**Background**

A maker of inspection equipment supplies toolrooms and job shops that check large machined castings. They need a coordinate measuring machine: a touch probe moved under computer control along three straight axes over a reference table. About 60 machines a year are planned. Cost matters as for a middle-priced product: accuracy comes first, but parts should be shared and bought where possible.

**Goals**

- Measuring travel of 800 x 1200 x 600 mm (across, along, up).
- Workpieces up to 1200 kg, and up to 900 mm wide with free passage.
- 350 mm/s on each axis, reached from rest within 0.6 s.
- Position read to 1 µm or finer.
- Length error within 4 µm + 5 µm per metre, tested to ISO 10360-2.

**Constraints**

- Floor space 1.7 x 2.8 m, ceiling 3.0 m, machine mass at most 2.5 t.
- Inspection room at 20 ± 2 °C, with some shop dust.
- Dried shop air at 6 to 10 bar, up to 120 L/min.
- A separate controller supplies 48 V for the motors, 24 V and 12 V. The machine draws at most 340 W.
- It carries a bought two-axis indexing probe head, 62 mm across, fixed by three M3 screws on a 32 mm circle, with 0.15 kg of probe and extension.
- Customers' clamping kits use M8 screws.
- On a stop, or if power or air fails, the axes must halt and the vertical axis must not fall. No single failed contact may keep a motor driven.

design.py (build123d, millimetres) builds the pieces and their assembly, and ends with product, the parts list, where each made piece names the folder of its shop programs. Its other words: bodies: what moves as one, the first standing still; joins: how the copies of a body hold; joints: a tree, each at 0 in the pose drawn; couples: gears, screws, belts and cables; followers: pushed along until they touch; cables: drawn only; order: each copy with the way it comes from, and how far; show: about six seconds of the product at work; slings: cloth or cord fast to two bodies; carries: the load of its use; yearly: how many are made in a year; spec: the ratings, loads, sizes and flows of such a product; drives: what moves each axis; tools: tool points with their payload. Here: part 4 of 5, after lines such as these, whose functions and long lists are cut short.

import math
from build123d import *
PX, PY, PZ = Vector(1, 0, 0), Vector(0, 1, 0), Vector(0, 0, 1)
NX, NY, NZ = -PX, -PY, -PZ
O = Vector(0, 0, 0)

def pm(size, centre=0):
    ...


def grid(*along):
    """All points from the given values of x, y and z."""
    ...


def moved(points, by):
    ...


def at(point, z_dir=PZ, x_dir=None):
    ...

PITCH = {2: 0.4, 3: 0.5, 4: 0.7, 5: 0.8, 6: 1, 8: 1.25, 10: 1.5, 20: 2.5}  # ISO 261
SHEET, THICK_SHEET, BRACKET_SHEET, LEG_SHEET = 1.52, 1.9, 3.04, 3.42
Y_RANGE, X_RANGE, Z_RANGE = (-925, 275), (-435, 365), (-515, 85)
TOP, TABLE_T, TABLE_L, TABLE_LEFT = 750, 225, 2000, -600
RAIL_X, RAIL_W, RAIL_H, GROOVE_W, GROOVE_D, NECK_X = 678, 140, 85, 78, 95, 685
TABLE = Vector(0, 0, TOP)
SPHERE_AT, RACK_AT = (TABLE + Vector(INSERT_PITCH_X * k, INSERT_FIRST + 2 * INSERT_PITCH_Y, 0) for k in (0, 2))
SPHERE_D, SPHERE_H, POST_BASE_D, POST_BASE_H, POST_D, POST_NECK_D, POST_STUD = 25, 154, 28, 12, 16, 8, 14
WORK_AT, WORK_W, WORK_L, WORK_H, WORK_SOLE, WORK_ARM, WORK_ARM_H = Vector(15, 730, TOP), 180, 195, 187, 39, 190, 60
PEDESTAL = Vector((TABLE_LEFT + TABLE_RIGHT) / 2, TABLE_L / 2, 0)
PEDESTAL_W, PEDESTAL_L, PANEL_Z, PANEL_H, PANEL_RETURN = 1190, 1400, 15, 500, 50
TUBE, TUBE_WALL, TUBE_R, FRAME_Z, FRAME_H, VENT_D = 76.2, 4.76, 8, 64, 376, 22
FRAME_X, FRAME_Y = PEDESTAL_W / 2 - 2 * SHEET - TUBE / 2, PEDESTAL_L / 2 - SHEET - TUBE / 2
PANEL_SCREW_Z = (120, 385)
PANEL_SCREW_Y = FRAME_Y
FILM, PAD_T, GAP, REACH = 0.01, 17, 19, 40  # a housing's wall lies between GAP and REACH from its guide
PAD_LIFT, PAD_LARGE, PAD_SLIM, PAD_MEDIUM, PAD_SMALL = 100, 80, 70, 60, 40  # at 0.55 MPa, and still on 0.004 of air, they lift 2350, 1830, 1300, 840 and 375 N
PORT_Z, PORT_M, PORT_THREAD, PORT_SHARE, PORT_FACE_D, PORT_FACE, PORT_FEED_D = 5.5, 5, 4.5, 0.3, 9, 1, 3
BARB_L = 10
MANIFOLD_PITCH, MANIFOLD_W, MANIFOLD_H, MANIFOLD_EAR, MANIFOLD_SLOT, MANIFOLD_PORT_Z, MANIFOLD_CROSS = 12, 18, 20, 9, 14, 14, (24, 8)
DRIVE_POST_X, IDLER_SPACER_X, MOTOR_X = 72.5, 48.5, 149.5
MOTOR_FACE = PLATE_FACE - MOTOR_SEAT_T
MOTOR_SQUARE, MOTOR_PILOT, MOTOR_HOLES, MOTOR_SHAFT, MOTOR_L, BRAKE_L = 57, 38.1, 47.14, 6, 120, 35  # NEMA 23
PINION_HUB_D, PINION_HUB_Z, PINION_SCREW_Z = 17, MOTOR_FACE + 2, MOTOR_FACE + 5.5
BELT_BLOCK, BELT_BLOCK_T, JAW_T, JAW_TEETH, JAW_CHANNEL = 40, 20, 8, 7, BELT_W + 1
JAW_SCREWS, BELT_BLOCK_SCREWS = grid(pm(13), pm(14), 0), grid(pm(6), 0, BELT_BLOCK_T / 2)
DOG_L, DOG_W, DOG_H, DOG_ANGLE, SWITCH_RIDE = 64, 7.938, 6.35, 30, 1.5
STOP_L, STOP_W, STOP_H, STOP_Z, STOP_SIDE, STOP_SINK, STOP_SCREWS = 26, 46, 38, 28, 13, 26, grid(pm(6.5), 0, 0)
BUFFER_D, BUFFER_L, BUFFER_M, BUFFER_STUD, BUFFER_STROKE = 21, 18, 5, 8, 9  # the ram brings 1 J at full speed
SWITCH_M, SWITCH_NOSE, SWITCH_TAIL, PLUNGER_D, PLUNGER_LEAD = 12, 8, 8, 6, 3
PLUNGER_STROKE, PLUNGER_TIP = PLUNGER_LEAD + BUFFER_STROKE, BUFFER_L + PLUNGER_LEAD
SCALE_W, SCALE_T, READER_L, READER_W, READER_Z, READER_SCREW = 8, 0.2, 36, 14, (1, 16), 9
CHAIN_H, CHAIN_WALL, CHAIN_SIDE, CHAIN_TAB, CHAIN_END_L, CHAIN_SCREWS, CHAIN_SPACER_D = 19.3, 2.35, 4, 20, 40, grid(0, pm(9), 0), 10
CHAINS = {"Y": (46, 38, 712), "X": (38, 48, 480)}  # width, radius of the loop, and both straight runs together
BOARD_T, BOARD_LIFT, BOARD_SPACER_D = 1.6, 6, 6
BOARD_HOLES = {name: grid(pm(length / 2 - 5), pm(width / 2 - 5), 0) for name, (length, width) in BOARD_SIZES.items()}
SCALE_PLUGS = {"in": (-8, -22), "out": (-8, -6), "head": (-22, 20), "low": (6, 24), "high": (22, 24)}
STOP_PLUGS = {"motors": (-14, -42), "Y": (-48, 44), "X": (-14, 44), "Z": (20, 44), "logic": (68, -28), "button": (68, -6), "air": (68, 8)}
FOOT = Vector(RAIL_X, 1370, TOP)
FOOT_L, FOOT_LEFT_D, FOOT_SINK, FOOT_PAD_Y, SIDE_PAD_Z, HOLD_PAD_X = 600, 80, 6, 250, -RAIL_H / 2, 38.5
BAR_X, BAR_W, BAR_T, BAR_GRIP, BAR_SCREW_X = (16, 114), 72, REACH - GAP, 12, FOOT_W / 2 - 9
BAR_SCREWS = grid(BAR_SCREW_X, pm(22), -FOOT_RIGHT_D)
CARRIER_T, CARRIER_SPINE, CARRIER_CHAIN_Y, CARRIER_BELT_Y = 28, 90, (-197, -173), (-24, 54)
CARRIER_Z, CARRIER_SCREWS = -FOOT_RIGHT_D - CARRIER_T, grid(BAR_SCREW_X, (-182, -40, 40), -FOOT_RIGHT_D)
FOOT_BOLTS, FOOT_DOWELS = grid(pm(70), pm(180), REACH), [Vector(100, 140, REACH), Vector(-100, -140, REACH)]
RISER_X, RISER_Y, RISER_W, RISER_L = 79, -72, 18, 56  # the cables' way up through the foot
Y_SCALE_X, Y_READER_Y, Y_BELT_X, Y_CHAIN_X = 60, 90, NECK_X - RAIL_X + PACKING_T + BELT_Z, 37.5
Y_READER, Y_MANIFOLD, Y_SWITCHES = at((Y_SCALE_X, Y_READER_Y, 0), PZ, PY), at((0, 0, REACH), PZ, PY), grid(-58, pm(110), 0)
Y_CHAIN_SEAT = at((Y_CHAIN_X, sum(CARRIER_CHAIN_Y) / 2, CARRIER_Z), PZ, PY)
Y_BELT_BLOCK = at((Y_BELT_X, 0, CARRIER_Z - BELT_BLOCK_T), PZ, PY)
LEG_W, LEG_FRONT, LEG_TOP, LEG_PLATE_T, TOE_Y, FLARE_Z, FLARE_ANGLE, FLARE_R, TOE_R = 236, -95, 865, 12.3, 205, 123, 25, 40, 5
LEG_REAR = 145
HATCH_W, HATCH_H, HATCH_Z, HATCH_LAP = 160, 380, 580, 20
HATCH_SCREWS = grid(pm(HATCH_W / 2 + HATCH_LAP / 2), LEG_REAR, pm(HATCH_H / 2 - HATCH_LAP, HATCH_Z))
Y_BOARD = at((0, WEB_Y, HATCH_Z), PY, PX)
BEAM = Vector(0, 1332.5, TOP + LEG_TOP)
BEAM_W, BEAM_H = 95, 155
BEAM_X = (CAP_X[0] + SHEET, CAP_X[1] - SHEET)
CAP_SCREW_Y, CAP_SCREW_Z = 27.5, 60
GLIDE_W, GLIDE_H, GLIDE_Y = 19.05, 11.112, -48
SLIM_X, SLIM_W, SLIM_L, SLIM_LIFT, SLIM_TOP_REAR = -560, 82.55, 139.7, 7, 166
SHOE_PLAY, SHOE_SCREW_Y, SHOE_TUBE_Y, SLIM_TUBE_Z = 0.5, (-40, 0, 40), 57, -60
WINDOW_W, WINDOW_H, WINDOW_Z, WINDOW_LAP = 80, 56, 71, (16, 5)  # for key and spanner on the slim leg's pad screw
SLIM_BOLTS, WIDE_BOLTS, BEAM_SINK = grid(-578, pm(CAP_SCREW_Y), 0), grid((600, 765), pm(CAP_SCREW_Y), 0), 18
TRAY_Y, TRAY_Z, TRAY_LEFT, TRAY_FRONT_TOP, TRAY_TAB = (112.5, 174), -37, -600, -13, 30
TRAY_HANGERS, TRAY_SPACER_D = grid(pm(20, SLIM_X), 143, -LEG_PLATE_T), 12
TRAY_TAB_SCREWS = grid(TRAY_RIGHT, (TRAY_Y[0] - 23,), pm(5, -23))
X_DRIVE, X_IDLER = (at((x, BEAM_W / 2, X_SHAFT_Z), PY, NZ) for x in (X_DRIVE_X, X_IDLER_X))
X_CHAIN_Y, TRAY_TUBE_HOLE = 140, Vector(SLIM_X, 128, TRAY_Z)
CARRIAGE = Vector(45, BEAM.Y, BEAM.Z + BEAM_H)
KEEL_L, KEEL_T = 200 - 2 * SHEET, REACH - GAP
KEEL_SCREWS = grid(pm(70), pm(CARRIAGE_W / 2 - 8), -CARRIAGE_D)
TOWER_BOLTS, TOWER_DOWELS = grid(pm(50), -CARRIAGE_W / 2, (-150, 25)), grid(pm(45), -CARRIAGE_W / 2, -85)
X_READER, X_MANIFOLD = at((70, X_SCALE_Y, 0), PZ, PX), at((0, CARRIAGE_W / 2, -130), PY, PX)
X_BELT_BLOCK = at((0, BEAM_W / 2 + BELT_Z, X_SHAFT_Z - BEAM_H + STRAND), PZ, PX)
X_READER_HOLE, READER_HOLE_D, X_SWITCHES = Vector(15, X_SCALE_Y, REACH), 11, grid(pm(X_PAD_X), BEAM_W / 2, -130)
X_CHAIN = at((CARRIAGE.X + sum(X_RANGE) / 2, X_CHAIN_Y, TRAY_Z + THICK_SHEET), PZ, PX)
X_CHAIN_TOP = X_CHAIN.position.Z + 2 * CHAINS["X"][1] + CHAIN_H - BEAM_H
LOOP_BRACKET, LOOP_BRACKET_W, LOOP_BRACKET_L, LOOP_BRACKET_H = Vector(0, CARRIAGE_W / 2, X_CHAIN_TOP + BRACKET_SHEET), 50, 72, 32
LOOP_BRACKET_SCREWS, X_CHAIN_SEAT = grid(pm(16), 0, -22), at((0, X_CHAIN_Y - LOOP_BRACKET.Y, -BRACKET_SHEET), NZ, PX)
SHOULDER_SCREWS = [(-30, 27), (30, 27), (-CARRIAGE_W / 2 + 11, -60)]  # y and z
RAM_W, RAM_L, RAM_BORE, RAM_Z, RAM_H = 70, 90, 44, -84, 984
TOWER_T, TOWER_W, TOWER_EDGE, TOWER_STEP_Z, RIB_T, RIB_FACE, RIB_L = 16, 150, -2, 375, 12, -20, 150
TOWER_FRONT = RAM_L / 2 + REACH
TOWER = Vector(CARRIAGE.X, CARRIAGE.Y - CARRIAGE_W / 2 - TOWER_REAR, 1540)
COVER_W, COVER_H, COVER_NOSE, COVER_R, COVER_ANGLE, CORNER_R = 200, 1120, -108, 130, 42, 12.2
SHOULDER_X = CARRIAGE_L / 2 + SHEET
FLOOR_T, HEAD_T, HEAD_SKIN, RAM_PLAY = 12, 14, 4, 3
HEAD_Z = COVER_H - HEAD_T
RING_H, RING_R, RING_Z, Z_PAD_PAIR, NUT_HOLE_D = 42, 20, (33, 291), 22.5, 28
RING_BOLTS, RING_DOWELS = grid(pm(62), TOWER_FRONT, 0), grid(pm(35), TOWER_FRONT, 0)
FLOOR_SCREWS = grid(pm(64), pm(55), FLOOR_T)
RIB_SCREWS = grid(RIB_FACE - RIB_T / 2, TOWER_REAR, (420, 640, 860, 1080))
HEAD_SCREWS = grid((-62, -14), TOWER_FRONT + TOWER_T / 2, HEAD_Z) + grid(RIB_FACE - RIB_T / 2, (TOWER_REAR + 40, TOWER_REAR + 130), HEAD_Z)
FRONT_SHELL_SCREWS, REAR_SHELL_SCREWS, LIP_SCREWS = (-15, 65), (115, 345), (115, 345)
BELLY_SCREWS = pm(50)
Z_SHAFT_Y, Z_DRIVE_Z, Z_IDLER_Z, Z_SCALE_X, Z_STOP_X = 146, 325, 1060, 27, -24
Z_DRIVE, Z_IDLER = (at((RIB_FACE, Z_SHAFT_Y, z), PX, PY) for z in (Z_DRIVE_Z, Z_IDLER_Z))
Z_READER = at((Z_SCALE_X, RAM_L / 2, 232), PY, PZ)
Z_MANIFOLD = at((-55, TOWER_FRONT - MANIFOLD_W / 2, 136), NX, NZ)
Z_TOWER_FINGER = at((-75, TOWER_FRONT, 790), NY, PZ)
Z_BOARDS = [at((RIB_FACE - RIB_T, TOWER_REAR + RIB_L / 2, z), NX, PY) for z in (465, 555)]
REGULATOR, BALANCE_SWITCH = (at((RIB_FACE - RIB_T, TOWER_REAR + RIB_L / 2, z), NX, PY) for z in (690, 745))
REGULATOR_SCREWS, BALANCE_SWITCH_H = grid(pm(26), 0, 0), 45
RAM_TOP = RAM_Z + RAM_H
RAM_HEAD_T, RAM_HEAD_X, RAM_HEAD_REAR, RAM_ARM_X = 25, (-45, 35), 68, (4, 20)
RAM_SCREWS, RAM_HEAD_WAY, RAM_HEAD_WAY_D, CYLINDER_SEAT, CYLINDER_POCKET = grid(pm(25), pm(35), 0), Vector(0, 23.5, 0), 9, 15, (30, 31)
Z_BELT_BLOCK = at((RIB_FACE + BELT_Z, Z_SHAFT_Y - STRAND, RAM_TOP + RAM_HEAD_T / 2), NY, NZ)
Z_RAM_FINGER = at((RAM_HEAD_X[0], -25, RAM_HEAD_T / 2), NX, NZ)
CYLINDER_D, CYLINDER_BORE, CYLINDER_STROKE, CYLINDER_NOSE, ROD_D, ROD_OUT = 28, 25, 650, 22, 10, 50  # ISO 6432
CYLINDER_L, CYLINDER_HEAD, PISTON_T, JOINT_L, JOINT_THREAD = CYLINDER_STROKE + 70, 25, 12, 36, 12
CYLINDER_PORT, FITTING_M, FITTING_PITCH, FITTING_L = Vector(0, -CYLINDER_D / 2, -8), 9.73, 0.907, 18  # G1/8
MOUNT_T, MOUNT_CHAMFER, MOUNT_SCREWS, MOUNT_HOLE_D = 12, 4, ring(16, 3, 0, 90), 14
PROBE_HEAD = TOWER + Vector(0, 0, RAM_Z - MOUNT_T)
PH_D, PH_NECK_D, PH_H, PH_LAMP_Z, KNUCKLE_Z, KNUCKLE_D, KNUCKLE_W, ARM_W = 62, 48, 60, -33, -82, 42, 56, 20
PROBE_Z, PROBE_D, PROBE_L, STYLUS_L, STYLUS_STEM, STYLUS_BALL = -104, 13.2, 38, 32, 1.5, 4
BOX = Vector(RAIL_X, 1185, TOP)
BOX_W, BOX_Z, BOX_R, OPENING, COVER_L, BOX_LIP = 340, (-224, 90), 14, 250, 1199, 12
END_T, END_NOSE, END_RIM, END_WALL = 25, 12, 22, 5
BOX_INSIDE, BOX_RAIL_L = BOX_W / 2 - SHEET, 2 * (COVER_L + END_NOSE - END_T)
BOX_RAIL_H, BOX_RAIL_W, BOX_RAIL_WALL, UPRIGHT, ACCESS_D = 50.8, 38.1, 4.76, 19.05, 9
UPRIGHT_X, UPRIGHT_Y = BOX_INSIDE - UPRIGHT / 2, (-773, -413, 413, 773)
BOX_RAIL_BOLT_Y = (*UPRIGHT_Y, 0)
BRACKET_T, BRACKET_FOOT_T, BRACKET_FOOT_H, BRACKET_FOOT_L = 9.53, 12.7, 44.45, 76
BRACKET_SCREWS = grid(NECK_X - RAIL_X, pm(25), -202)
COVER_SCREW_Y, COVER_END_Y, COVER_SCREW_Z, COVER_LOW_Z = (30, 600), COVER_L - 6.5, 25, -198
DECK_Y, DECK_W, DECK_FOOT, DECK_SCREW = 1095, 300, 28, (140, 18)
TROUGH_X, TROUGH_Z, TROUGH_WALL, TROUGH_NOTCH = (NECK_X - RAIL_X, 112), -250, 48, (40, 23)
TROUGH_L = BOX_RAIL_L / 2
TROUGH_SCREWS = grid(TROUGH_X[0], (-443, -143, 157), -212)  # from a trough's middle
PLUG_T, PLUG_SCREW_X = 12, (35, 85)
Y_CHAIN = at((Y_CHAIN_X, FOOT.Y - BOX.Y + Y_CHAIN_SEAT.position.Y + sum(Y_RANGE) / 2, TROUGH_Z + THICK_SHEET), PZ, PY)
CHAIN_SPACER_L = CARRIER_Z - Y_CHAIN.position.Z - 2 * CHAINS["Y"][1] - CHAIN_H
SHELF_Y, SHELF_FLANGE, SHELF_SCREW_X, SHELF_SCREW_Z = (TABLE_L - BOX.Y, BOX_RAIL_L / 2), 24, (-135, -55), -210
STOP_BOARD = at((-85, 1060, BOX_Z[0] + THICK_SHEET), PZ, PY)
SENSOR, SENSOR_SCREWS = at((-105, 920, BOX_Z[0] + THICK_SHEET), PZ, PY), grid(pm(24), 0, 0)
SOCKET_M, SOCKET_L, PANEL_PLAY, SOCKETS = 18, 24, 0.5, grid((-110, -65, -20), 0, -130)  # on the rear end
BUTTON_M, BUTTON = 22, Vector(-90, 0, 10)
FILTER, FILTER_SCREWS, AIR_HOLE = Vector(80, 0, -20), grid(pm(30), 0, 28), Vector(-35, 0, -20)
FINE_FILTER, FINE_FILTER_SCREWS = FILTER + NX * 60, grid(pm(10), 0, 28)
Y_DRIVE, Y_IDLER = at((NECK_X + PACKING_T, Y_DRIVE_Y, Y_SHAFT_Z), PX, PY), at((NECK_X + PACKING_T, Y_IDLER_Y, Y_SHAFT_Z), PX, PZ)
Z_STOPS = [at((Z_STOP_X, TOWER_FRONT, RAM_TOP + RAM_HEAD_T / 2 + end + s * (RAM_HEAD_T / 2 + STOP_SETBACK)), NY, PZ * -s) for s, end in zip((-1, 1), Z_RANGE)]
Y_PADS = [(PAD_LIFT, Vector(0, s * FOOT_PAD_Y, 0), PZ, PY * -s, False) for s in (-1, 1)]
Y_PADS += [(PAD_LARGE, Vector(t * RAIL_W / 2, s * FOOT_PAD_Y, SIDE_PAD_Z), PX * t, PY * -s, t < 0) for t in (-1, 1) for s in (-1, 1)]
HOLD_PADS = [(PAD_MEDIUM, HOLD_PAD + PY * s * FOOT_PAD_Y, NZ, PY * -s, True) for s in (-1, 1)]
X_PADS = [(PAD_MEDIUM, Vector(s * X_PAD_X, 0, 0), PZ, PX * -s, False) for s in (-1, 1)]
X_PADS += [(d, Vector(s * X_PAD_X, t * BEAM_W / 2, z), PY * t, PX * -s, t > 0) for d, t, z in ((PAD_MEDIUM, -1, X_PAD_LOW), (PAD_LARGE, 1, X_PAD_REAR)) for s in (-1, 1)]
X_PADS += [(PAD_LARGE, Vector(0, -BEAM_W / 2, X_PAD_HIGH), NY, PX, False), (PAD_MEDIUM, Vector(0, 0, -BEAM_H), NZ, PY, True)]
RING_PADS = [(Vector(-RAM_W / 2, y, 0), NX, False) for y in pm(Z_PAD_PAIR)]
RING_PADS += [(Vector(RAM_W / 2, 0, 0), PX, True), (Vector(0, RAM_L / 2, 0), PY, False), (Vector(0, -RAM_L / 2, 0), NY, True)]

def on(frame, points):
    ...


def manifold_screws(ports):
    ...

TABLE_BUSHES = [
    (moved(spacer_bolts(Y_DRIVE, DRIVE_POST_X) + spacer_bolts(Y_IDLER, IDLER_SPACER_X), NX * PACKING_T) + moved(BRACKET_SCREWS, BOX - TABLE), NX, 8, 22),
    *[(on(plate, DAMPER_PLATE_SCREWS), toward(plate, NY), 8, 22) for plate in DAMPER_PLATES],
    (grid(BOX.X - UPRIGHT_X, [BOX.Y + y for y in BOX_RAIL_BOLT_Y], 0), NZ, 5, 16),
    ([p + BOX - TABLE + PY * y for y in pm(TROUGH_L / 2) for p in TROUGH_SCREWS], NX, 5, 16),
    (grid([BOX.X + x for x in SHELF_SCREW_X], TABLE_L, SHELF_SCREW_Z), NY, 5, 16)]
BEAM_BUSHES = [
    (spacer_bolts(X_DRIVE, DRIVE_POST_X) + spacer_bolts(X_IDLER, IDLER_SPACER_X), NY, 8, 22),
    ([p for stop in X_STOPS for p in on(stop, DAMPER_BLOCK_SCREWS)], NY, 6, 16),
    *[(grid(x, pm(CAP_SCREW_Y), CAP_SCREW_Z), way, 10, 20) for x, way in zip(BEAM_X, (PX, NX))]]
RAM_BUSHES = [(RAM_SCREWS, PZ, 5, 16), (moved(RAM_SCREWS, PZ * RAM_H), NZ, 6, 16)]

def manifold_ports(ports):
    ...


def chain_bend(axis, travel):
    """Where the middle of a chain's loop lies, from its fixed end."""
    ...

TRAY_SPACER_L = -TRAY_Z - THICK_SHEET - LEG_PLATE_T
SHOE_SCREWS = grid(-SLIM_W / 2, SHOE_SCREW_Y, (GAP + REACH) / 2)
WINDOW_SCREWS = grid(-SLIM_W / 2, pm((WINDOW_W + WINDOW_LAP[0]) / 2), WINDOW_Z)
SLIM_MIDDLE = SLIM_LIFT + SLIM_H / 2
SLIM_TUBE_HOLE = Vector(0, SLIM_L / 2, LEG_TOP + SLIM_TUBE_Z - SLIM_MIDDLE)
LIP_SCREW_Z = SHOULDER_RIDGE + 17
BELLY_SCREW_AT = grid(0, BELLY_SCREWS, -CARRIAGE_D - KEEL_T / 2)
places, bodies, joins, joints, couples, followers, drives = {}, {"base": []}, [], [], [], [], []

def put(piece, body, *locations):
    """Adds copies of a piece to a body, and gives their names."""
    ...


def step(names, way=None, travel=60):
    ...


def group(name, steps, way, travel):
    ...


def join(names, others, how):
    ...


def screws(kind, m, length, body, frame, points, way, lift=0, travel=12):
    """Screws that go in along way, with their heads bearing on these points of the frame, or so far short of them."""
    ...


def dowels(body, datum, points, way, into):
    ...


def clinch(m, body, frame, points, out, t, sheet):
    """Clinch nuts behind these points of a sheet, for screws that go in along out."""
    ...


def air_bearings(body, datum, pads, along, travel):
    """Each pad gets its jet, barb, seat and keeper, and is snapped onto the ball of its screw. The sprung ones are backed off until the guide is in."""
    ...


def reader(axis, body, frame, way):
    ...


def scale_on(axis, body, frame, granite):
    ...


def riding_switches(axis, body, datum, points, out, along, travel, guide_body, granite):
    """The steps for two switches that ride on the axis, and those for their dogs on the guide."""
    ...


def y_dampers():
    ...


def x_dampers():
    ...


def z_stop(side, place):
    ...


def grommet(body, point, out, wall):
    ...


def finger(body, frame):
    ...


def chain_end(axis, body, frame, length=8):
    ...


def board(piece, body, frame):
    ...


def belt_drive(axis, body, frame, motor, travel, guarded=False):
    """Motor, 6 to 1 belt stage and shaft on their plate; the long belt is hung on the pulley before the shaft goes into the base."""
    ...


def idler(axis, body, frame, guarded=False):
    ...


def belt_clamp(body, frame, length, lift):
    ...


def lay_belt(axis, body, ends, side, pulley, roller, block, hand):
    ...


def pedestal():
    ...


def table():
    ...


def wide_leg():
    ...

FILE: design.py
def foot(switches):
    casting, frame, grip = put("Foot", "bridge", FOOT), Pos(FOOT), NZ * BAR_GRIP
    block, clamp = belt_clamp("bridge", frame * Y_BELT_BLOCK, 50, CARRIER_T - 5.5)
    ports, stopper = put("Manifold 10", "bridge", frame * Y_MANIFOLD), put("Blanking plug", "bridge", frame * Y_MANIFOLD * Pos(manifold_ports(10)[-1], 0, -4))
    join(stopper, ports, "press")  # pushed into the port, whose collet grips it
    steps = [step(casting), *air_bearings("bridge", FOOT, Y_PADS[:2], PY, 120),
             *group("foot manifold", [step(ports), step(stopper, NZ, 20)], PZ, 30), screws("Button", 4, 14, "bridge", frame * Y_MANIFOLD, moved(manifold_screws(10), PZ * 6), NZ),
             *reader("Y", "bridge", frame * Y_READER, NZ), *switches, *group("wide leg", wide_leg(), PZ, 60),
             screws("Cap", 8, 25, "bridge", FOOT, moved(FOOT_BOLTS, NZ * (REACH - GAP - FOOT_SINK)), PZ), *air_bearings("bridge", FOOT, Y_PADS[2:], PY, 120)]
    for name, pad, y in zip(("front", "rear"), HOLD_PADS, pm(FOOT_PAD_Y)):
        steps += group(f"{name} hold-down bar", [step(put("Hold down bar", "bridge", FOOT + PY * y)), *air_bearings("bridge", FOOT, [pad], None, 40)], NZ, 60)
        steps.append(screws("Cap", 8, 30, "bridge", FOOT + PY * y, moved(BAR_SCREWS, grip), PZ))
    seat = frame * Y_CHAIN_SEAT * Pos(0, 0, -CHAIN_SPACER_L)
    carrier = [step(put("Belt carrier", "bridge", FOOT)), step(block, NZ, 30), *clamp,
               step(put("Chain spacer", "bridge", *[seat * Pos(p) for p in CHAIN_SCREWS]), NZ, 20), *chain_end("Y", "bridge", seat * Rot(180, 0, 0), 35)]
    return block, [*steps, *group("belt carrier", carrier, NZ, 60), screws("Cap", 8, 30, "bridge", FOOT, moved(CARRIER_SCREWS, grip), PZ)]


SLIM = Vector(SLIM_X, BEAM.Y, TOP)
SLIM_PAD = (PAD_SLIM, O, PZ, PY, False)


def slim_leg():
    leg, top = put("Slim leg", "bridge", SLIM + PZ * SLIM_MIDDLE), put("Slim top", "bridge", SLIM + PZ * LEG_TOP)
    join(leg, top, "weld")
    return [step(leg), step(top, PZ), grommet("bridge", SLIM + PZ * SLIM_MIDDLE + SLIM_TUBE_HOLE, PY, leg[0]), *group("shoe", [step(put("Shoe", "bridge", SLIM)), *air_bearings("bridge", SLIM, [SLIM_PAD], None, 40)], NZ, 80),
            screws("Button", 6, 16, "bridge", SLIM, SHOE_SCREWS, PX), step(put("Slim hatch", "bridge", SLIM + Vector(-SLIM_W / 2, 0, WINDOW_Z)), NX, 20), screws("Button", 4, 8, "bridge", SLIM, WINDOW_SCREWS, PX, SHEET)]


def carriage(switches):
    casting, frame = put("Carriage", "carriage", CARRIAGE), Pos(CARRIAGE)
    block, clamp = belt_clamp("carriage", frame * X_BELT_BLOCK, 30, 0)
    bracket = put("Loop bracket", "carriage", CARRIAGE + LOOP_BRACKET)
    seat = Pos(CARRIAGE + LOOP_BRACKET) * X_CHAIN_SEAT
    holder = [step(bracket), clinch(4, "carriage", seat, CHAIN_SCREWS, NZ, BRACKET_SHEET, bracket), *chain_end("X", "carriage", seat)]
    return block, [step(casting), dowels("carriage", CARRIAGE, TOWER_DOWELS, PY, casting), *air_bearings("carriage", CARRIAGE, X_PADS[:-1], PX, 240),
                   *group("keel", [step(put("Keel", "carriage", CARRIAGE)), *air_bearings("carriage", CARRIAGE, X_PADS[-1:], None, 40)], NZ, 40),
                   screws("Cap", 6, 25, "carriage", CARRIAGE, moved(KEEL_SCREWS, NZ * (KEEL_T - 7)), PZ),
                   *reader("X", "carriage", frame * X_READER, NZ),
                   *group("X belt clamp", [step(block), *clamp], PY, 50), screws("Cap", 5, 50, "carriage", frame * X_BELT_BLOCK, moved(BELT_BLOCK_SCREWS, PY * BELT_BLOCK / 2), NY),
                   *group("loop bracket", holder, PY, 80), screws("Button", 4, 12, "carriage", CARRIAGE + LOOP_BRACKET, LOOP_BRACKET_SCREWS, NY, BRACKET_SHEET), *switches,
                   step(put("Manifold 8", "carriage", frame * X_MANIFOLD), PY, 30), screws("Button", 4, 14, "carriage", frame * X_MANIFOLD, moved(manifold_screws(8), PZ * 6), NZ)]


def beam():
    stone, frame = put("Beam", "bridge", BEAM), Pos(BEAM)
    switches, dogs = riding_switches("X", "carriage", CARRIAGE, X_SWITCHES, PY, PX, X_RANGE, "bridge", stone[0])
    block, slider = carriage(switches)
    pulley, drive = belt_drive("X", "bridge", frame * X_DRIVE, "Motor", 200, guarded=True)
    roller, tensioner = idler("X", "bridge", frame * X_IDLER, guarded=True)
    middle, strip = CARRIAGE + X_READER.position + PX * sum(X_RANGE) / 2, put("Glide strip", "bridge", BEAM + Vector(0, GLIDE_Y, BEAM_H))
    join(strip, stone, "glue")  # elastic MS polymer, in the rebate only: it lets the plastic grow along the stone
    return [step(stone), scale_on("X", "bridge", at(middle, PZ, PX), stone), step(strip, PZ, 10), *group("carriage", slider, NX, 950), *dogs, *x_dampers(),
            *drive, *tensioner, lay_belt("X", "bridge", (frame * X_IDLER, frame * X_DRIVE), PZ, pulley, roller, block, 1)]


def bridge(switches):
    block, steps = foot(switches)
    seat, chain = BEAM + PZ * (BEAM_H - BEAM_SINK), Pos(BEAM) * X_CHAIN
    bolts = lambda points: [step(put("Washer M10", "bridge", *moved(points, seat)), PZ, 30), screws("Cap", 10, 150, "bridge", seat, points, NZ, 2)]
    return block, [*steps, *group("beam", beam(), PZ, 120), *bolts(WIDE_BOLTS), *group("slim leg", slim_leg(), NZ, 60), *bolts(SLIM_BOLTS),
                   step(put("Tray spacer", "bridge", *moved(TRAY_HANGERS, BEAM + NZ * TRAY_SPACER_L)), NZ, 30),
                   *group("tray", [step(put("Tray", "bridge", BEAM)), grommet("bridge", BEAM + TRAY_TUBE_HOLE + PZ * THICK_SHEET, PZ, "Tray-1"),
                                   clinch(4, "bridge", chain, CHAIN_SCREWS, NZ, THICK_SHEET, ["Tray-1"]), *chain_end("X", "bridge", chain)], NZ, 60),
                   screws("Button", 5, 35, "bridge", BEAM, moved(TRAY_HANGERS, NZ * TRAY_SPACER_L), PZ, THICK_SHEET), screws("Button", 3, 6, "bridge", BEAM, TRAY_TAB_SCREWS, PX, THICK_SHEET)]


def y_axis():
    switches, dogs = riding_switches("Y", "bridge", FOOT, Y_SWITCHES, PZ, PY, Y_RANGE, "base", "Table-1")
    block, steps = bridge(switches)
    frame = Pos(TABLE)
    pulley, drive = belt_drive("Y", "base", frame * Y_DRIVE, "Motor", 200)
    roller, tensioner = idler("Y", "base", frame * Y_IDLER)
    return [*group("bridge", steps, PY, 1000), *dogs, *y_dampers(), *drive, *tensioner, lay_belt("Y", "base", (frame * Y_IDLER, frame * Y_DRIVE), PZ, pulley, roller, block, -1)]


def ring_pads(k):
    return [(PAD_SMALL, point + PZ * RING_Z[k], out, NZ if k else PZ, sprung) for point, out, sprung in RING_PADS]


def z_axis():
    frame, body = Pos(TOWER), "carriage"
    steps = [step(put("Tower", body, TOWER)), step(put("Tower rib", body, TOWER), PY), screws("Cap", 6, 25, body, TOWER, moved(RIB_SCREWS, NY * (TOWER_T - 7)), PY),
             *reader("Z", body, frame * Z_READER, PZ)]
    for k, z in enumerate(RING_Z):
        centre = TOWER + PZ * z
        collar = put("Ram ring", body, centre)
        steps += group(f"ram ring {k + 1}", [step(collar), dowels(body, centre, RING_DOWELS, NY, collar), *air_bearings(body, TOWER, ring_pads(k), PZ, 60)], NY, 60)
        steps.append(screws("Cap", 8, 25, body, centre, moved(RING_BOLTS, PY * (TOWER_T - 9)), NY))
    pulley, drive = belt_drive("Z", body, frame * Z_DRIVE, "Brake motor", 200)
    roller, tensioner = idler("Z", body, frame * Z_IDLER)
    steps += [*z_stop("low", Z_STOPS[0]), *finger(body, frame * Z_TOWER_FINGER), *drive, *tensioner,
              *[s for place in Z_BOARDS for s in board("Scale board", body, frame * place)]]
    for piece, place in (("Balance regulator", REGULATOR), ("Balance switch", BALANCE_SWITCH)):
        steps += [step(put(piece, body, frame * place), NX), screws("Button", 4, 14, body, frame * place, moved(REGULATOR_SCREWS, PZ * 4), NZ)]
    stone, top = put("Ram", "ram", TOWER + PZ * RAM_Z), TOWER + PZ * RAM_TOP
    block, clamp = belt_clamp("ram", frame * Z_BELT_BLOCK, 30, 0)
    seat = top + PZ * CYLINDER_SEAT
    cylinder = put("Cylinder", "ram", seat) + put("Piston rod", body, seat)
    ram = [step(stone), scale_on("Z", "ram", frame * Z_READER * Pos(-sum(Z_RANGE) / 2, 0, 0), stone),
           *group("ram head", [step(put("Ram head", "ram", top)), step(cylinder, NZ, 220), step(put("Nose nut", "ram", top + PZ * RAM_HEAD_T), PZ, 190),
                               step(put("Air fitting", "ram", at(seat + CYLINDER_PORT, NY, PX)), NY, 40), *finger("ram", Pos(top) * Z_RAM_FINGER)], PZ, 750),
           screws("Cap", 6, 30, "ram", top, moved(RAM_SCREWS, PZ * (RAM_HEAD_T - 7)), NZ)]
    return [*group("tower", steps, NY, 350), screws("Cap", 8, 20, body, CARRIAGE, TOWER_BOLTS, PY, TOWER_T - 9), step(put("Manifold 10", body, frame * Z_MANIFOLD), NY, 30),
            screws("Cap", 4, 30, body, frame * Z_MANIFOLD, grid(pm(MANIFOLD_CROSS[0]), MANIFOLD_W / 2, MANIFOLD_CROSS[1]), NY), *group("ram", ram, PZ, 1250),
            *group("Z belt clamp", [step(block), *clamp], PX, 60), screws("Cap", 5, 50, "ram", frame * Z_BELT_BLOCK, moved(BELT_BLOCK_SCREWS, PY * BELT_BLOCK / 2), NY),
            *z_stop("high", Z_STOPS[1]), step(put("Thin nut M10x1.25", body, TOWER + PZ * (HEAD_Z - JOINT_L - 5)), PZ, 30),
            step(put("Floating joint", body, TOWER + PZ * HEAD_Z), PZ), step(put("Tower head", body, TOWER), PZ),
            screws("Cap", 6, 20, body, TOWER, moved(HEAD_SCREWS, PZ * (HEAD_T - 7)), NZ), screws("Cap", 8, 16, body, TOWER, [PZ * (COVER_H - 8.5)], NZ),
            lay_belt("Z", body, (frame * Z_DRIVE, frame * Z_IDLER), NY, pulley, roller, block, -1),
            step(put("Cover floor", body, TOWER), NZ, 120), screws("Cap", 5, 14, body, TOWER, moved(FLOOR_SCREWS, NZ * (FLOOR_T - 6)), PZ)]


def side_screws(m, length, body, datum, half, ys, zs):
    return [screws("Button", m, length, body, datum, grid(s * half, ys, zs), PX * -s) for s in (-1, 1)]


def bridge_covers():
    steps, body, half = [], "carriage", COVER_W / 2
    for s, side, x in zip((-1, 1), ("Left", "Right"), BEAM_X):
        cover, cap = put(f"{side} shoulder", body, TOWER), put(f"{side} cap", "bridge", BEAM + PX * x)
        bellows = put(f"{side} bellows", "bridge", BEAM + PX * min(x, CARRIAGE.X + SHOULDER_X))
        join(bellows, cover + cap, "glue")  # self-adhesive hook-and-loop strips, which pull apart for service
        nuts = clinch(3, body, Pos(TOWER), grid(s * (half - SHEET), LIP_SCREWS, LIP_SCREW_Z), PX * -s, SHEET, cover)
        washers = grid(x + s * SHEET, pm(CAP_SCREW_Y), CAP_SCREW_Z)
        steps += [*group(f"{side.lower()} shoulder", [step(cover), nuts], PX * s, 120), screws("Button", 4, 10, body, CARRIAGE, [Vector(s * SHOULDER_X, y, z) for y, z in SHOULDER_SCREWS], PX * -s),
                  {"put": bellows, "path": [list(PX * s * 3), list(PZ * 320)]}, step(cap, PX * s), step(put("Washer M10", "bridge", *[at(BEAM + p, PX * s) for p in washers]), PX * s, 10),
                  screws("Cap", 10, 20, "bridge", BEAM, washers, PX * -s, 2)]
    return steps + [step(put("Belly", body, TOWER), NZ, 80), *side_screws(4, 10, body, CARRIAGE, half, BELLY_SCREWS, BELLY_SCREW_AT[0].Z),
                    step(put("Front shell", body, TOWER), NY, 260), *side_screws(4, 10, body, TOWER, half, FRONT_SHELL_SCREWS, (FLOOR_T / 2, HEAD_Z + HEAD_T / 2)),
                    step(put("Rear shell", body, TOWER), PY, 320), *side_screws(4, 10, body, TOWER, half, REAR_SHELL_SCREWS, HEAD_Z + HEAD_T / 2),
                    *side_screws(3, 6, body, TOWER, half, LIP_SCREWS, LIP_SCREW_Z),
                    step(put("Leg hatch", "bridge", FOOT + Vector(0, LEG_REAR, HATCH_Z)), PY), screws("Button", 3, 6, "bridge", FOOT, HATCH_SCREWS, NY, SHEET)]


def guide_box():
    body, frame, half = "base", Pos(BOX), BOX_W / 2
    bracket, root = put("Box bracket", body, BOX), put("Bracket foot", body, BOX)
    join(bracket, root, "weld")  # MIG fillets
    steps = [*group("box bracket", [step(bracket), step(root, NX, 20)], NZ, 260), screws("Cap", 8, 30, body, BOX, BRACKET_SCREWS, NX, BRACKET_FOOT_T)]
    for s in (-1, 1):
        centre = BOX + PY * s * TROUGH_L / 2
        plug = centre + PY * s * (TROUGH_L - PLUG_T) / 2
        aside = [step(put("Trough", body, centre)), step(put("Trough plug", body, plug), PZ), screws("Button", 4, 10, body, plug, grid(PLUG_SCREW_X, 0, TROUGH_Z), PZ)]
        aside += [clinch(4, body, frame * Y_CHAIN, CHAIN_SCREWS, NZ, THICK_SHEET, ["Trough-1"]), *chain_end("Y", body, frame * Y_CHAIN)] if s < 0 else []
        steps += [*group("front trough" if s < 0 else "rear trough", aside, NZ, 80), screws("Button", 5, 12, body, centre, TROUGH_SCREWS, NX, THICK_SHEET)]
    steps += [step(put("Upright", body, *moved(grid(UPRIGHT_X, UPRIGHT_Y, 0), BOX)), PX), screws("Button", 5, 12, body, BOX, grid(UPRIGHT_X, UPRIGHT_Y, BOX_Z[0]), PZ)]
    for s in (-1, 1):
        steps += [step(put("Box rail", body, at(BOX + Vector(s * BOX_INSIDE, 0, BOX_RAIL_H / 2), PZ, PX * -s)), PX * s if s > 0 else PZ, 60),
                  screws("Cap", 5, 14, body, BOX, grid(s * UPRIGHT_X, BOX_RAIL_BOLT_Y, BOX_RAIL_WALL), NZ)]
    rear = BOX + PY * (COVER_L + END_NOSE)
    sheet, inside = put("Shelf", body, BOX), rear + NY * END_WALL
    shelf = [step(sheet), clinch(3, body, frame * STOP_BOARD, BOARD_HOLES["Stop board"], NZ, THICK_SHEET, sheet), clinch(4, body, frame * SENSOR, SENSOR_SCREWS, NZ, THICK_SHEET, sheet),
             *board("Stop board", body, frame * STOP_BOARD), step(put("Pressure switch", body, frame * SENSOR), PZ), screws("Button", 4, 8, body, frame * SENSOR, moved(SENSOR_SCREWS, PZ * 4), NZ)]
    panel = [step(put("Box rear", body, at(rear, PZ, NX))), *[step(put(f"{name} socket", body, at(rear + p, PY, PZ)), PY) for name, p in zip(("Motor", "Signal", "Head"), SOCKETS)],
             step(put("Socket nut", body, *[at(inside + p, NY) for p in SOCKETS]), NY), step(put("Stop button", body, at(rear + BUTTON, PY)), PY), step(put("Button nut", body, at(inside + BUTTON, NY)), NY),
             grommet(body, rear + AIR_HOLE, PY, "Box rear-1"), step(put("Filter regulator", body, rear + FILTER), PY), screws("Button", 4, 8, body, rear + FILTER, FILTER_SCREWS, NY, 3),
             step(put("Fine filter", body, rear + FINE_FILTER), PY), screws("Button", 4, 8, body, rear + FINE_FILTER, FINE_FILTER_SCREWS, NY, 3)]
    steps += [*group("shelf", shelf, NZ, 100), screws("Button", 5, 12, body, BOX, grid(SHELF_SCREW_X, SHELF_Y[0], SHELF_SCREW_Z), NY, THICK_SHEET),
              *group("rear end", panel, PY, 60), screws("Button", 5, 12, body, BOX, grid(SHELF_SCREW_X, SHELF_Y[1], SHELF_SCREW_Z), PY, THICK_SHEET)]
    for s, end in zip((-1, 1), ("Front", "Rear")):
        place = at(BOX + PY * s * DECK_Y, PZ, PX * s)
        deck = put("Deck", body, place)
        bellows = put(f"{end} bellows", body, place * at((0, 0, BOX_RAIL_H), PZ, NY))
        join(bellows, deck + ["Leg front-1" if s < 0 else "Leg rear-1"], "glue")  # self-adhesive hook-and-loop strips, which pull apart for service
        steps += [step(deck, PZ), screws("Button", 4, 8, body, place, grid(pm(DECK_SCREW[0]), DECK_SCREW[1], BOX_RAIL_H), NZ, SHEET), step(bellows, PZ)]
    steps.append(step(put("Box front", body, BOX + NY * (COVER_L + END_NOSE)), NY))
    for s, side in zip((1, -1), ("Outer", "Inner")):
        for t, end in zip((-1, 1), ("front", "rear")):
            points = grid(s * half, [t * y for y in (*COVER_SCREW_Y, COVER_END_Y)], COVER_SCREW_Z)
            points += grid(s * half, t * COVER_END_Y, COVER_LOW_Z) if s > 0 or t > 0 else []
            points += grid(half, [y for y in UPRIGHT_Y if y * t > 0], COVER_LOW_Z) if s > 0 else []
            steps += [step(put(f"{side} {end} cover", body, BOX), PZ, 330), screws("Button", 4, 8, body, BOX, points, PX * -s)]
    return steps


def panels():
    low = PEDESTAL + PZ * PANEL_Z
    return [*[step(put("Pedestal side", "base", at(low + PX * s * (FRAME_X + TUBE / 2), PZ, PX * s)), PX * s) for s in (-1, 1)],
            *[step(put("Pedestal end", "base", at(low + PY * s * PEDESTAL_L / 2, PZ, PX * -s)), PY * s, 80) for s in (-1, 1)],
            *side_screws(4, 8, "base", PEDESTAL, PEDESTAL_W / 2, pm(PANEL_SCREW_Y), PANEL_SCREW_Z)]


STYLUS_TIP = PROBE_HEAD + PZ * (PROBE_Z - PROBE_L - STYLUS_L)

def probe_head():
    unit = put("Head body", "ram", PROBE_HEAD) + put("Head lamp", "ram", at(PROBE_HEAD + Vector(0, 3 - PH_D / 2, PH_LAMP_Z), NY))
    unit += put("Head swivel", "swivel", PROBE_HEAD) + put("Head arm", "arm", PROBE_HEAD)
    stylus = put("Stylus", "arm", STYLUS_TIP + PZ * STYLUS_L) + put("Stylus ball", "arm", STYLUS_TIP)
    join(stylus[:1], stylus[1:], "glue")
    aside = [step(put("Head mount", "ram", PROBE_HEAD)), step(unit, NZ), screws("Cap", 3, 18, "ram", PROBE_HEAD, moved(MOUNT_SCREWS, PZ * MOUNT_T), NZ)]
    return [*group("probe head", aside, NZ, 40), screws("Cap", 5, 20, "ram", PROBE_HEAD, moved(RAM_SCREWS, PZ * 6), PZ, travel=120), step(put("Probe", "arm", PROBE_HEAD + PZ * PROBE_Z), NZ, 20),
            step(stylus, NZ, 20)]


def on_table():
    work = put("Workpiece", "base", WORK_AT)
    join(work, ["Table-1"], "rests")
    return [step(put("Sphere post", "base", SPHERE_AT), PZ), step(put("Reference sphere", "base", SPHERE_AT + PZ * SPHERE_H), PZ, 30),
            step(put("Rack stand", "base", RACK_AT) + put("Rack ports", "base", RACK_AT), PZ), step(work, PZ)]


order = pedestal() + table() + panels() + y_axis() + z_axis() + bridge_covers() + guide_box() + probe_head() + on_table()


# ---------------------------------------------------------------- cables and tubes
def via(body, datum, *corners):
    """Corners (x, y, z) from a datum; a fourth value is the radius of that bend."""
    return [(body, datum + Vector(*tuple(c)[:3]), tuple(c)[3] if len(tuple(c)) > 3 else None) for c in corners]


def lead(d, finish, *runs):
    """A cable through corners, each bent at four diameters if there is room."""
    corners = [c for run in runs for c in run]
    points = [c[1] for c in corners]
    ways = [(b - a).normalized() for a, b in zip(points, points[1:])]
    room = [(b - a).length * (0.95 if k in (0, len(ways) - 1) else 0.49) for k, (a, b) in enumerate(zip(points, points[1:]))]
    through = [(corners[0][0], points[0], ways[0])]
    for k, (body, point, radius) in enumerate(corners[1:-1]):
        cut = min((radius or 4 * d) * math.tan(math.radians(ways[k].get_angle(ways[k + 1])) / 2), room[k], room[k + 1])
        through += [(body, point - ways[k] * cut, ways[k]), (body, point + ways[k + 1] * cut, ways[k + 1])] if cut > 1 else [(body, point, ways[k])]
    through.append((corners[-1][0], points[-1], ways[-1]))
    return {"d": d, "finish": finish, "through": [[body, [round(v, 1) for v in p], [round(v, 3) for v in way]] for body, p, way in through]}


WIRE, SIGNAL, TUBING, FEED = "black rubber", "grey plastic", "yellow plastic", "blue plastic"


def plug(body, frame, spot, reach=45):
    """Onto a plug of a board, square to it."""
    return via(body, O, *on(frame, [Vector(*spot, BOARD_LIFT + reach), Vector(*spot, BOARD_LIFT + BOARD_T + 1)]))


def pad_tube(body, datum, pad, station, corners, port):
    """From a pad's barb along the gap to its station, round the guide, and into its port of the manifold."""
    d, point, out, way, _ = pad
    tip, axis = point + out * PORT_Z + way * (d / 2 - PORT_FACE + BARB_L), station.normalized()
    first = tip - axis * tip.dot(axis) + station if way.dot(station - tip) > 0 else tip + way * 14
    return lead(4, TUBING, via(body, datum, tip, first, *moved([*corners, port], station)))


def pad_tubes():
    mid, tubes = GAP / 2, []
    x, entry = RAIL_W / 2 + mid, PZ * mid
    rounds = [[]] * 2 + [[Vector(-x, 0, mid), entry]] * 2 + [[Vector(x, 0, mid), entry]] * 2 + [[Vector(x + 5, 0, -RAIL_H - PORT_Z), Vector(x + 5, 0, mid), entry]] * 2
    tubes += [pad_tube("bridge", FOOT, pad, PY * s, way, PZ * (REACH - 4)) for pad, s, way in zip(Y_PADS + HOLD_PADS, (-6, 6, -18, 18, -30, 30, -42, 42), rounds)]
    y, low = BEAM_W / 2 + mid, -BEAM_H - mid
    entry = Vector(0, y, X_MANIFOLD.position.Z)
    rounds = [[Vector(0, y, mid), entry]] * 2 + [[Vector(0, -y, low), Vector(0, y, low), entry]] * 2 + [[entry]] * 2
    rounds += [[Vector(60, -y - 3, low), Vector(60, y, low), Vector(0, y + 4, low), entry], [entry]]
    tubes += [pad_tube("carriage", CARRIAGE, pad, PX * s, way, X_MANIFOLD.position + NY * 4) for pad, s, way in zip(X_PADS, (-18, 18, -42, 42, -30, 30, 6, -6), rounds)]
    x, y, port = RAM_W / 2 + mid, Z_MANIFOLD.position.Y, Z_MANIFOLD.position
    rounds = [[Vector(-x + 6, y, 0)]] * 2 + [[Vector(x, y, 0)], [Vector(0, y, 0)], [Vector(-x, -RAM_L / 2 - mid, 0), Vector(-x + 6, y, 0)]]
    for k, stations in enumerate((manifold_ports(10)[:5], manifold_ports(10)[:4:-1])):
        tubes += [pad_tube("carriage", TOWER, pad, PZ * (port.Z + s), way, Vector(port.X + 4, y, 0)) for pad, s, way in zip(ring_pads(k), stations, rounds)]
    return tubes


# Each line has its lane: across the Y chain, along the riser, across the X chain
Y_LANES = {"signal": (51, -93), "X motor": (42.5, -83), "Z motor": (35, -74), "head": (28.5, -65), "air": (22, -54)}
X_LANES = {"slim": 117.5, "signal": 130, "Z motor": 138, "air": 145, "head": 151.5}
Z_BEND, LEG_CROSS_Z, LEG_LANE_Y = 595, 280, 115


def round_the_loop(axis, travel, body, frame, lane):
    radius, low = CHAINS[axis][1], CHAIN_H / 2
    corners = on(frame, grid(chain_bend(axis, travel) - radius, lane, (low, low + 2 * radius)))
    return via(body, O, *[(*corner, radius) for corner in corners])


def through_chain(axis, travel, body, frame, lane):
    """Up off the floor, in at the fixed end, and round the loop."""
    return via(body, O, *on(frame, [Vector(80, lane, 4), Vector(30, lane, CHAIN_H / 2)])) + round_the_loop(axis, travel, body, frame, lane)


def chain_links():
    bands = []
    for axis, travel, still, moving in (("Y", Y_RANGE, "base", "bridge"), ("X", X_RANGE, "bridge", "carriage")):
        upper, lower = places[f"{axis} chain end"]
        for lane in pm((CHAINS[axis][0] - CHAIN_SIDE) / 2):
            ends = on(lower, grid(-CHAIN_END_L, lane, CHAIN_H / 2)) + on(upper, grid(-CHAIN_END_L, -lane, CHAIN_H / 2))
            bands.append(lead(CHAIN_SIDE, "black plastic", via(still, O, ends[0]), round_the_loop(axis, travel, still, lower, lane), via(moving, O, ends[1])))
    return bands


def y_loop(line, start):
    """Over the trough's wall, forward along it, through the chain, and up past the belt into the wide leg."""
    (x, y), high = Y_LANES[line], CARRIER_Z - CHAIN_SPACER_L - CHAIN_H / 2
    return (via("base", BOX, (x, start, -165), (x, start, Y_CHAIN.position.Z + 4)) + through_chain("Y", Y_RANGE, "base", Pos(BOX) * Y_CHAIN, Y_CHAIN_X - x)
            + via("bridge", FOOT, (x, -160, high), (RISER_X + 3, y, CARRIER_Z + 12), (RISER_X + 3, y, 95)))


def up_the_leg(line, x):
    return via("bridge", FOOT, (RISER_X, Y_LANES[line][1] + 25, LEG_CROSS_Z), (x, LEG_LANE_Y, LEG_CROSS_Z + 80))


def into_tray(line, x):
    y, z = X_LANES[line], TRAY_Z + THICK_SHEET + 4
    return via("bridge", BEAM, (RAIL_X + x, y, z - 90), (RAIL_X + x, y, z))


def x_loop(line, end=75):
    y = X_LANES[line]
    return through_chain("X", X_RANGE, "bridge", Pos(BEAM) * X_CHAIN, y - X_CHAIN_Y) + via("carriage", CARRIAGE, *grid((-20, end), y, X_CHAIN_TOP - CHAIN_H / 2))


def up_the_tower(x, z):
    return via("carriage", TOWER, (75, 360, 290), (75, 360, z), (x, 360, z))


def z_loop(x, y):
    """Round the tower's edge, down through its finger, and up to the ram's head."""
    front, side = TOWER_FRONT - 4, RAM_HEAD_X[0] - 4
    return (via("carriage", TOWER, (x - 17, 130, 850), (x - 17, front, 850), (x, front, 815), (x, front, Z_BEND, 45), (side, y, Z_BEND, 45))
            + via("ram", TOWER, (side, y, RAM_TOP - 40), (side, y, RAM_TOP + 70)))


def harness():
    stop, y_board, (x_board, z_board) = Pos(BOX) * STOP_BOARD, Pos(FOOT) * Y_BOARD, [Pos(TOWER) * b for b in Z_BOARDS]
    rear, (motors, signals, head) = COVER_L + END_NOSE, SOCKETS
    inlet = lambda p, y: via("base", BOX, (p.X, rear - SOCKET_L, p.Z), (p.X, y, p.Z))
    switch = lambda frame, run: via("carriage", TOWER, *on(frame, grid((-STOP_L / 2 - SWITCH_TAIL, -STOP_L / 2 - SWITCH_TAIL - run), STOP_SIDE, STOP_Z)))
    tail = SWITCH_RIDE + PLUNGER_TIP + STOP_L + SWITCH_TAIL
    sensor = lambda body, datum, frame, s, run: via(body, datum, *on(frame, grid((s * READER_L / 2, s * (READER_L / 2 + run)), 0, 9)))
    off = lambda name, reach=60: plug("base", stop, STOP_PLUGS[name], reach)[::-1]
    air, port, balance = SENSOR.position, CYLINDER_PORT + Vector(0, -FITTING_L, RAM_TOP + CYLINDER_SEAT), BALANCE_SWITCH.position
    y_motor, x_motor, z_motor = (on(f, [Vector(MOTOR_X, 0, MOTOR_FACE - 70)])[0] for f in (Pos(TABLE) * Y_DRIVE, Pos(BEAM) * X_DRIVE, Pos(TOWER) * Z_DRIVE))
    regulator, z_air, x_air = REGULATOR.position + NX * 19, Z_MANIFOLD.position + NX * MANIFOLD_PORT_Z, X_MANIFOLD.position + PY * MANIFOLD_PORT_Z
    return [
        lead(9, WIRE, inlet(motors, 1125), plug("base", stop, STOP_PLUGS["motors"], 70)),
        lead(4, SIGNAL, inlet(signals, 1135), plug("base", stop, STOP_PLUGS["logic"], 45)),
        lead(4, SIGNAL, via("base", BOX, (BUTTON.X, rear - 35, BUTTON.Z), (BUTTON.X, 1128, BUTTON.Z)), plug("base", stop, STOP_PLUGS["button"], 80)),
        lead(3, SIGNAL, via("base", BOX + air, (0, 0, 75), (0, 0, 110)), plug("base", stop, STOP_PLUGS["air"], 100)),
        lead(6, WIRE, off("Y", 50), via("base", y_motor, (0, 110, 0), (0, 28, 0))),
        lead(6, WIRE, off("X"), y_loop("X motor", 1040), up_the_leg("X motor", 95), via("bridge", x_motor, (60, 70, -65), (0, 0, -65), (0, 0, -28))),
        lead(6, WIRE, off("Z"), y_loop("Z motor", 1070), up_the_leg("Z motor", -75), into_tray("Z motor", -75), x_loop("Z motor"), via("carriage", TOWER, (75, 365, 270), (0, 365, Z_DRIVE_Z)),
             via("carriage", z_motor, (0, 28, 0))),
        lead(8, SIGNAL, inlet(signals, 1130), y_loop("signal", 1130), up_the_leg("signal", 0), plug("bridge", y_board, SCALE_PLUGS["in"], 65)),
        lead(8, SIGNAL, plug("bridge", y_board, SCALE_PLUGS["out"], 60)[::-1], into_tray("signal", -65), x_loop("signal"), up_the_tower(-75, 420), plug("carriage", x_board, SCALE_PLUGS["in"], 48)),
        lead(6, SIGNAL, plug("carriage", x_board, SCALE_PLUGS["out"], 48)[::-1], plug("carriage", z_board, SCALE_PLUGS["in"], 48)),
        lead(3, SIGNAL, sensor("bridge", FOOT, Y_READER, -1, 20), via("bridge", FOOT, (Y_SCALE_X, -50, 9), (RISER_X - 5, -60, 9), (RISER_X - 5, -60, 200), (-30, LEG_LANE_Y, 400)), plug("bridge", y_board, SCALE_PLUGS["head"])),
        *[lead(3, SIGNAL, via("bridge", FOOT, p + PZ * tail, p + PZ * 100, (x, LEG_LANE_Y, 400)), plug("bridge", y_board, SCALE_PLUGS[side])) for p, x, side in zip(Y_SWITCHES, (-42, -36), ("low", "high"))],
        *[lead(3, SIGNAL, via("carriage", CARRIAGE, p + PY * tail, p + PY * (tail + 12), (s * 158, 112, -112), (s * 158, 93.5, -85), (s * 158, 93.5, 52)),
               via("carriage", TOWER, (-78 + 2 * s, 258, 282), (-78 + 2 * s, 240, 400)), plug("carriage", x_board, SCALE_PLUGS[side], 44)) for p, s, side in zip(X_SWITCHES, (-1, 1), ("low", "high"))],
        lead(4, WIRE, via("carriage", TOWER, balance + NX * BALANCE_SWITCH_H, (-92, balance.Y, balance.Z), (-92, 295, balance.Z), (-92, 295, 430)), via("carriage", z_motor, (-60, 0, 70), (-60, 0, 28))),
        lead(3, SIGNAL, sensor("carriage", CARRIAGE, X_READER, -1, 37), via("carriage", CARRIAGE, X_READER_HOLE + PZ * 15, (0, 75, 52), (0, 75, 190), (-75, 75, 190)), plug("carriage", x_board, SCALE_PLUGS["head"], 40)),
        lead(3, SIGNAL, sensor("carriage", TOWER, Z_READER, -1, 14), via("carriage", TOWER, (-40, 60, 200), (-90, 60, 230), (-90, 60, 530)), plug("carriage", z_board, SCALE_PLUGS["head"], 50)),
        lead(3, SIGNAL, switch(Z_STOPS[0], 12), via("carriage", TOWER, (-86, 65, 319), (-86, 120, 400)), plug("carriage", z_board, SCALE_PLUGS["low"], 50)),
        lead(3, SIGNAL, switch(Z_STOPS[1], 20), via("carriage", TOWER, (-95, 65, 1084), (-95, 140, 1040)), plug("carriage", z_board, SCALE_PLUGS["high"], 57)),
        lead(5, WIRE, inlet(head, 1160), y_loop("head", 1160), up_the_leg("head", -55), into_tray("head", -55), x_loop("head"), up_the_tower(-80, 440), z_loop(-66, -20),
             via("ram", TOWER + RAM_HEAD_WAY + PZ * RAM_TOP, (-30, 0, 70), (0, 0, 70), (0, -1.5, 22), (0, -5.5, -4), (0, -5.5, -CYLINDER_L - 30)), via("ram", PROBE_HEAD, (0, 0, 120), (0, 0, 0))),
        lead(6, FEED, via("base", BOX + PY * rear, FINE_FILTER + Vector(-30, 25, 0), AIR_HOLE + PY * 25, AIR_HOLE + NY * 90), via("base", BOX + air, (60, 60, 110), (60, 0, 19), (17, 0, 19))),
        lead(6, FEED, via("base", BOX + air, (-17, 0, 19), (-48, 0, 19), (-48, 60, 57)), y_loop("air", 985), via("bridge", FOOT, (0, -95, 110), (0, -95, REACH + MANIFOLD_PORT_Z), (0, -62, REACH + MANIFOLD_PORT_Z))),
        lead(6, FEED, via("bridge", FOOT, (0, 62, REACH + MANIFOLD_PORT_Z), (0, 95, REACH + MANIFOLD_PORT_Z), (0, 95, 200), (-95, LEG_LANE_Y, 350)), into_tray("air", -90), x_loop("air", 105),
             via("carriage", CARRIAGE, (105, x_air.Y, x_air.Z), (50, x_air.Y, x_air.Z))),
        lead(6, FEED, via("carriage", CARRIAGE, (-50, x_air.Y, x_air.Z), (-88, x_air.Y, x_air.Z), (-88, 93.5, -80), (-88, 93.5, 58)),
             via("carriage", TOWER, (-88, z_air.Y, 282), (z_air.X, z_air.Y, 225), z_air + PZ * 62)),
        lead(6, FEED, via("carriage", TOWER, z_air + NZ * 62, z_air + NZ * 78, (-88, 40, z_air.Z - 78), (-88, 40, 620), (-88, 125, 620), (regulator.X, regulator.Y, 635), regulator + NZ * 17)),
        lead(6, FEED, via("carriage", TOWER, regulator + PZ * 17, balance + Vector(-19, 0, -17))),
        lead(6, FEED, via("carriage", TOWER, balance + Vector(-19, 0, 17), balance + Vector(-19, 0, 55)), z_loop(-73, -32), via("ram", TOWER, (0, -78, RAM_TOP + 70), (0, -78, port.Z), port)),
        lead(4, TUBING, via("bridge", FOOT, (0, -54, REACH - 4), (0, -54, 9), (RISER_X - 4, -48, 9), (RISER_X - 4, -48, 200), (-105, 90, 400)), into_tray("slim", -100),
             via("bridge", BEAM, (SLIM_X + 45, X_LANES["slim"], TRAY_Z + 6), TRAY_TUBE_HOLE + PZ * 22, (SLIM_X, TRAY_TUBE_HOLE.Y, SLIM_TUBE_Z), (SLIM_X, SHOE_TUBE_Y - 10, SLIM_TUBE_Z)),
             via("bridge", SLIM, (0, SHOE_TUBE_Y, 100), (0, SHOE_TUBE_Y, PORT_Z), (0, PAD_SLIM / 2 - PORT_FACE + BARB_L, PORT_Z)))]


# ---------------------------------------------------------------- materials and ratings
WHITE, DARK, BLACK, STONE = "#e2e2df paint", "#2f3134 paint", "#161616 paint", "#3d3e3c paint"
ALUMINIUM, ALLOY_SHEET, STEEL, STEEL_SHEET, CASTING = "aluminium 6061-T6", "aluminium 5052-H32", "mild steel S235", "steel DC01", "aluminium A356"
MADE = [
    (STEEL, DARK, "Post, Long rail, Cross rail, Bearer, Jack plate, Box bracket, Bracket foot"),
    (STEEL, WHITE, "Leg inner side, Leg outer side, Leg front, Leg rear, Leg web, Leg sole, Leg top, Slim leg, Slim top"),
    (STEEL_SHEET, DARK, "Pedestal end, Pedestal side, Outer front cover, Outer rear cover, Inner front cover, Inner rear cover, Deck, Trough, Shelf, Left cap, Right cap"),
    (STEEL_SHEET, BLACK, "Tray"), (STEEL_SHEET, WHITE, "Leg hatch, Slim hatch"), (STEEL_SHEET, "zinc steel", "Loop bracket, Bearing retainer"),
    (ALLOY_SHEET, WHITE, "Front shell, Rear shell, Left shoulder, Right shoulder, Belly"),
    (CASTING, "aluminium", "Foot, Carriage"),
    (ALUMINIUM, DARK, "Box front, Box rear, Trough plug"), (ALUMINIUM, WHITE, "Tower head, Cover floor"), (ALUMINIUM, "black anodised aluminium", "Head mount"),
    (ALUMINIUM, "aluminium", "Box rail, Upright, Hold down bar, Belt carrier, Shoe, Keel, Tower, Tower rib, Ram ring, Ram head, Spacer block, Packing, Drive base, Drive plate, Idler plate, "
                             "Belt block, Belt jaw, Stop block, Damper plate, Damper block, Reader holder, Tray spacer, Chain spacer"),
    (ALUMINIUM, "grey anodised aluminium", "Air pad 100, Air pad 80, Air pad 70, Air pad 60, Air pad 40"),
    ("steel C45", "blackened steel", "Pad screw, Ball seat, Drive shaft, Idler axle"), ("free-cutting steel 11SMnPb30", "zinc steel", "Support cup, Rear cup, Shaft cap, Axle cap"),
    ("stainless steel 303", "stainless steel", "Table insert, Sphere post, Limit dog"), ("brass C360", "brass", "Board spacer"),
    ("acetal (POM)", "black plastic", "Cable finger, Nip guard"), ("PVC", "grey plastic", "Glide strip"), ("rubber NR", "black rubber", "Support pad, Rear pad"), ("FR4", "green plastic", "Scale board, Stop board")]
pieces = {name: {"folder": name.lower().replace(" ", "_"), "material": material, "finish": finish} for material, finish, names in MADE for name in names.split(", ")}


def thread(d, start, way, length, male=False, pitch=None):
    return {"male": male, "d": d, "pitch": pitch or PITCH[d], "from": list(Vector(start)), "to": list(Vector(start) + way * length)}


def bushes(rows):
    return [thread(m, p, way, depth) for points, way, m, depth in rows for p in points]


def bought(name, material, finish, grams, threads=(), **more):
    return {"bought": name, "material": material, "finish": finish, "grams": grams, **({"threads": list(threads)} if threads else {}), **more}


MOTOR, BRAKE_MOTOR = "DC servo motor 48 V 70 W 0.45 Nm with tachogenerator", "DC servo motor 48 V 70 W 0.45 Nm with tachogenerator and 24 V spring-applied brake of 1 Nm"
INDEXING_HEAD, AIR_CYLINDER = "PH10T indexing probe head with two motors, 12 V 0.45 Nm", f"low-friction air cylinder ISO 6432, {CYLINDER_BORE} x {CYLINDER_STROKE}"
STYLUS, RACK = "stylus M2 x 32 with 4 mm ruby ball", "MCR20 module change rack"
LIMIT_SWITCH = "plunger limit switch M12 x 1, 12 stroke, spring return, normally closed, 24 V 0.5 A"
MOTOR_THREADS = [thread(4, p, NZ, 9) for p in grid(pm(MOTOR_HOLES / 2), pm(MOTOR_HOLES / 2), 0)]
pieces |= {
    "Table": bought("granite surface plate 1348 x 2000 x 225, grade 00, with guide rail", "granite", STONE, 1666000, bushes(TABLE_BUSHES)),
    "Beam": bought("granite straight edge 95 x 155 x 1472, grade 00", "granite", STONE, 62400, bushes(BEAM_BUSHES)),
    "Ram": bought("granite parallel 70 x 90 x 984, grade 00, bored", "granite", "#202020 paint", 13600, bushes(RAM_BUSHES)),
    **{f"{end} bellows": bought(f"pleated way cover, {kind}", "fabric", "black fabric", grams) for end, kind, grams in
       (("Front", "flat, 300 x 1450", 520), ("Rear", "flat, 300 x 1700", 600), ("Left", "U-section 270 x 188 x 920, a PVC stiffener in each fold", 580),
        ("Right", "U-section 270 x 188 x 1030, a PVC stiffener in each fold", 640))},
    **{f"{axis} belt": bought(f"steel-corded timing belt HTD {length}-5M-15", "rubber", "black rubber", round(0.07 * length)) for axis, length in (("Y", 3790), ("X", 2765), ("Z", 1590))},
    **{f"{axis} scale": bought(f"self-adhesive steel scale tape, 20 micron pitch, with reference mark, {travel + 60} long", "steel", "brass", 12) for axis, travel in (("Y", 1200), ("X", 800), ("Z", 600))},
    "Reduction belt": bought("high-torque timing belt HTD 465-3M-15", "rubber", "black rubber", 17),
    "Drive wheel": bought("timing pulley HTD 90-3M-15, bore 12 with keyway", "aluminium", "aluminium", 165),
    "Drive pulley": bought("flanged timing pulley HTD 24-5M-15, bore 12 with keyway", "aluminium", "aluminium", 52),
    "Idler roller": bought("flanged toothed idler HTD 24-5M-15, bore 26", "aluminium", "aluminium", 27),
    "Pinion": bought("timing pulley HTD 15-3M-15, bore 6", "steel", "steel", 25, [thread(4, way * PINION_HUB_D / 2 + PZ * PINION_SCREW_Z, -way, 5.5) for way in (PX, PY)]),
    "Motor": bought(MOTOR, "steel", BLACK, 900, MOTOR_THREADS), "Motor rotor": bought(MOTOR, "steel", "steel", 400),
    "Brake motor": bought(BRAKE_MOTOR, "steel", BLACK, 1200, MOTOR_THREADS), "Brake motor rotor": bought(BRAKE_MOTOR, "steel", "steel", 400),
    "Read head": bought("optical encoder read head 5 V, 0.5 micron, RS-422", "aluminium", BLACK, 11, [thread(3, p, NZ, 7) for p in grid(pm(READER_SCREW), 0, READER_Z[1])]),
    "Limit switch": bought(LIMIT_SWITCH, "stainless steel", "stainless steel", 26, [thread(SWITCH_M, PZ * SWITCH_NOSE, NZ, SWITCH_NOSE + STOP_L + SWITCH_TAIL, True, 1)]),
    "Switch plunger": bought(LIMIT_SWITCH, "stainless steel", "stainless steel", 5), "Grommet": bought("push-in rubber grommet 6 x 9", "rubber NBR", "black rubber", 0.4),
    "Edging": bought("rubber edge grommet strip", "rubber NBR", "black rubber", 1.5),
    "Buffer": bought("elastomer end buffer 21 x 18 with M5 stud, 9 stroke, 16 J", "TPE", "black rubber", 8, [thread(BUFFER_M, O, NZ, BUFFER_STUD, True)]),
    "Y chain end": bought("energy chain 38 x 14.6 inside, radius 38, 830 long, with two end tabs", "PA6-GF30", "black plastic", 14),
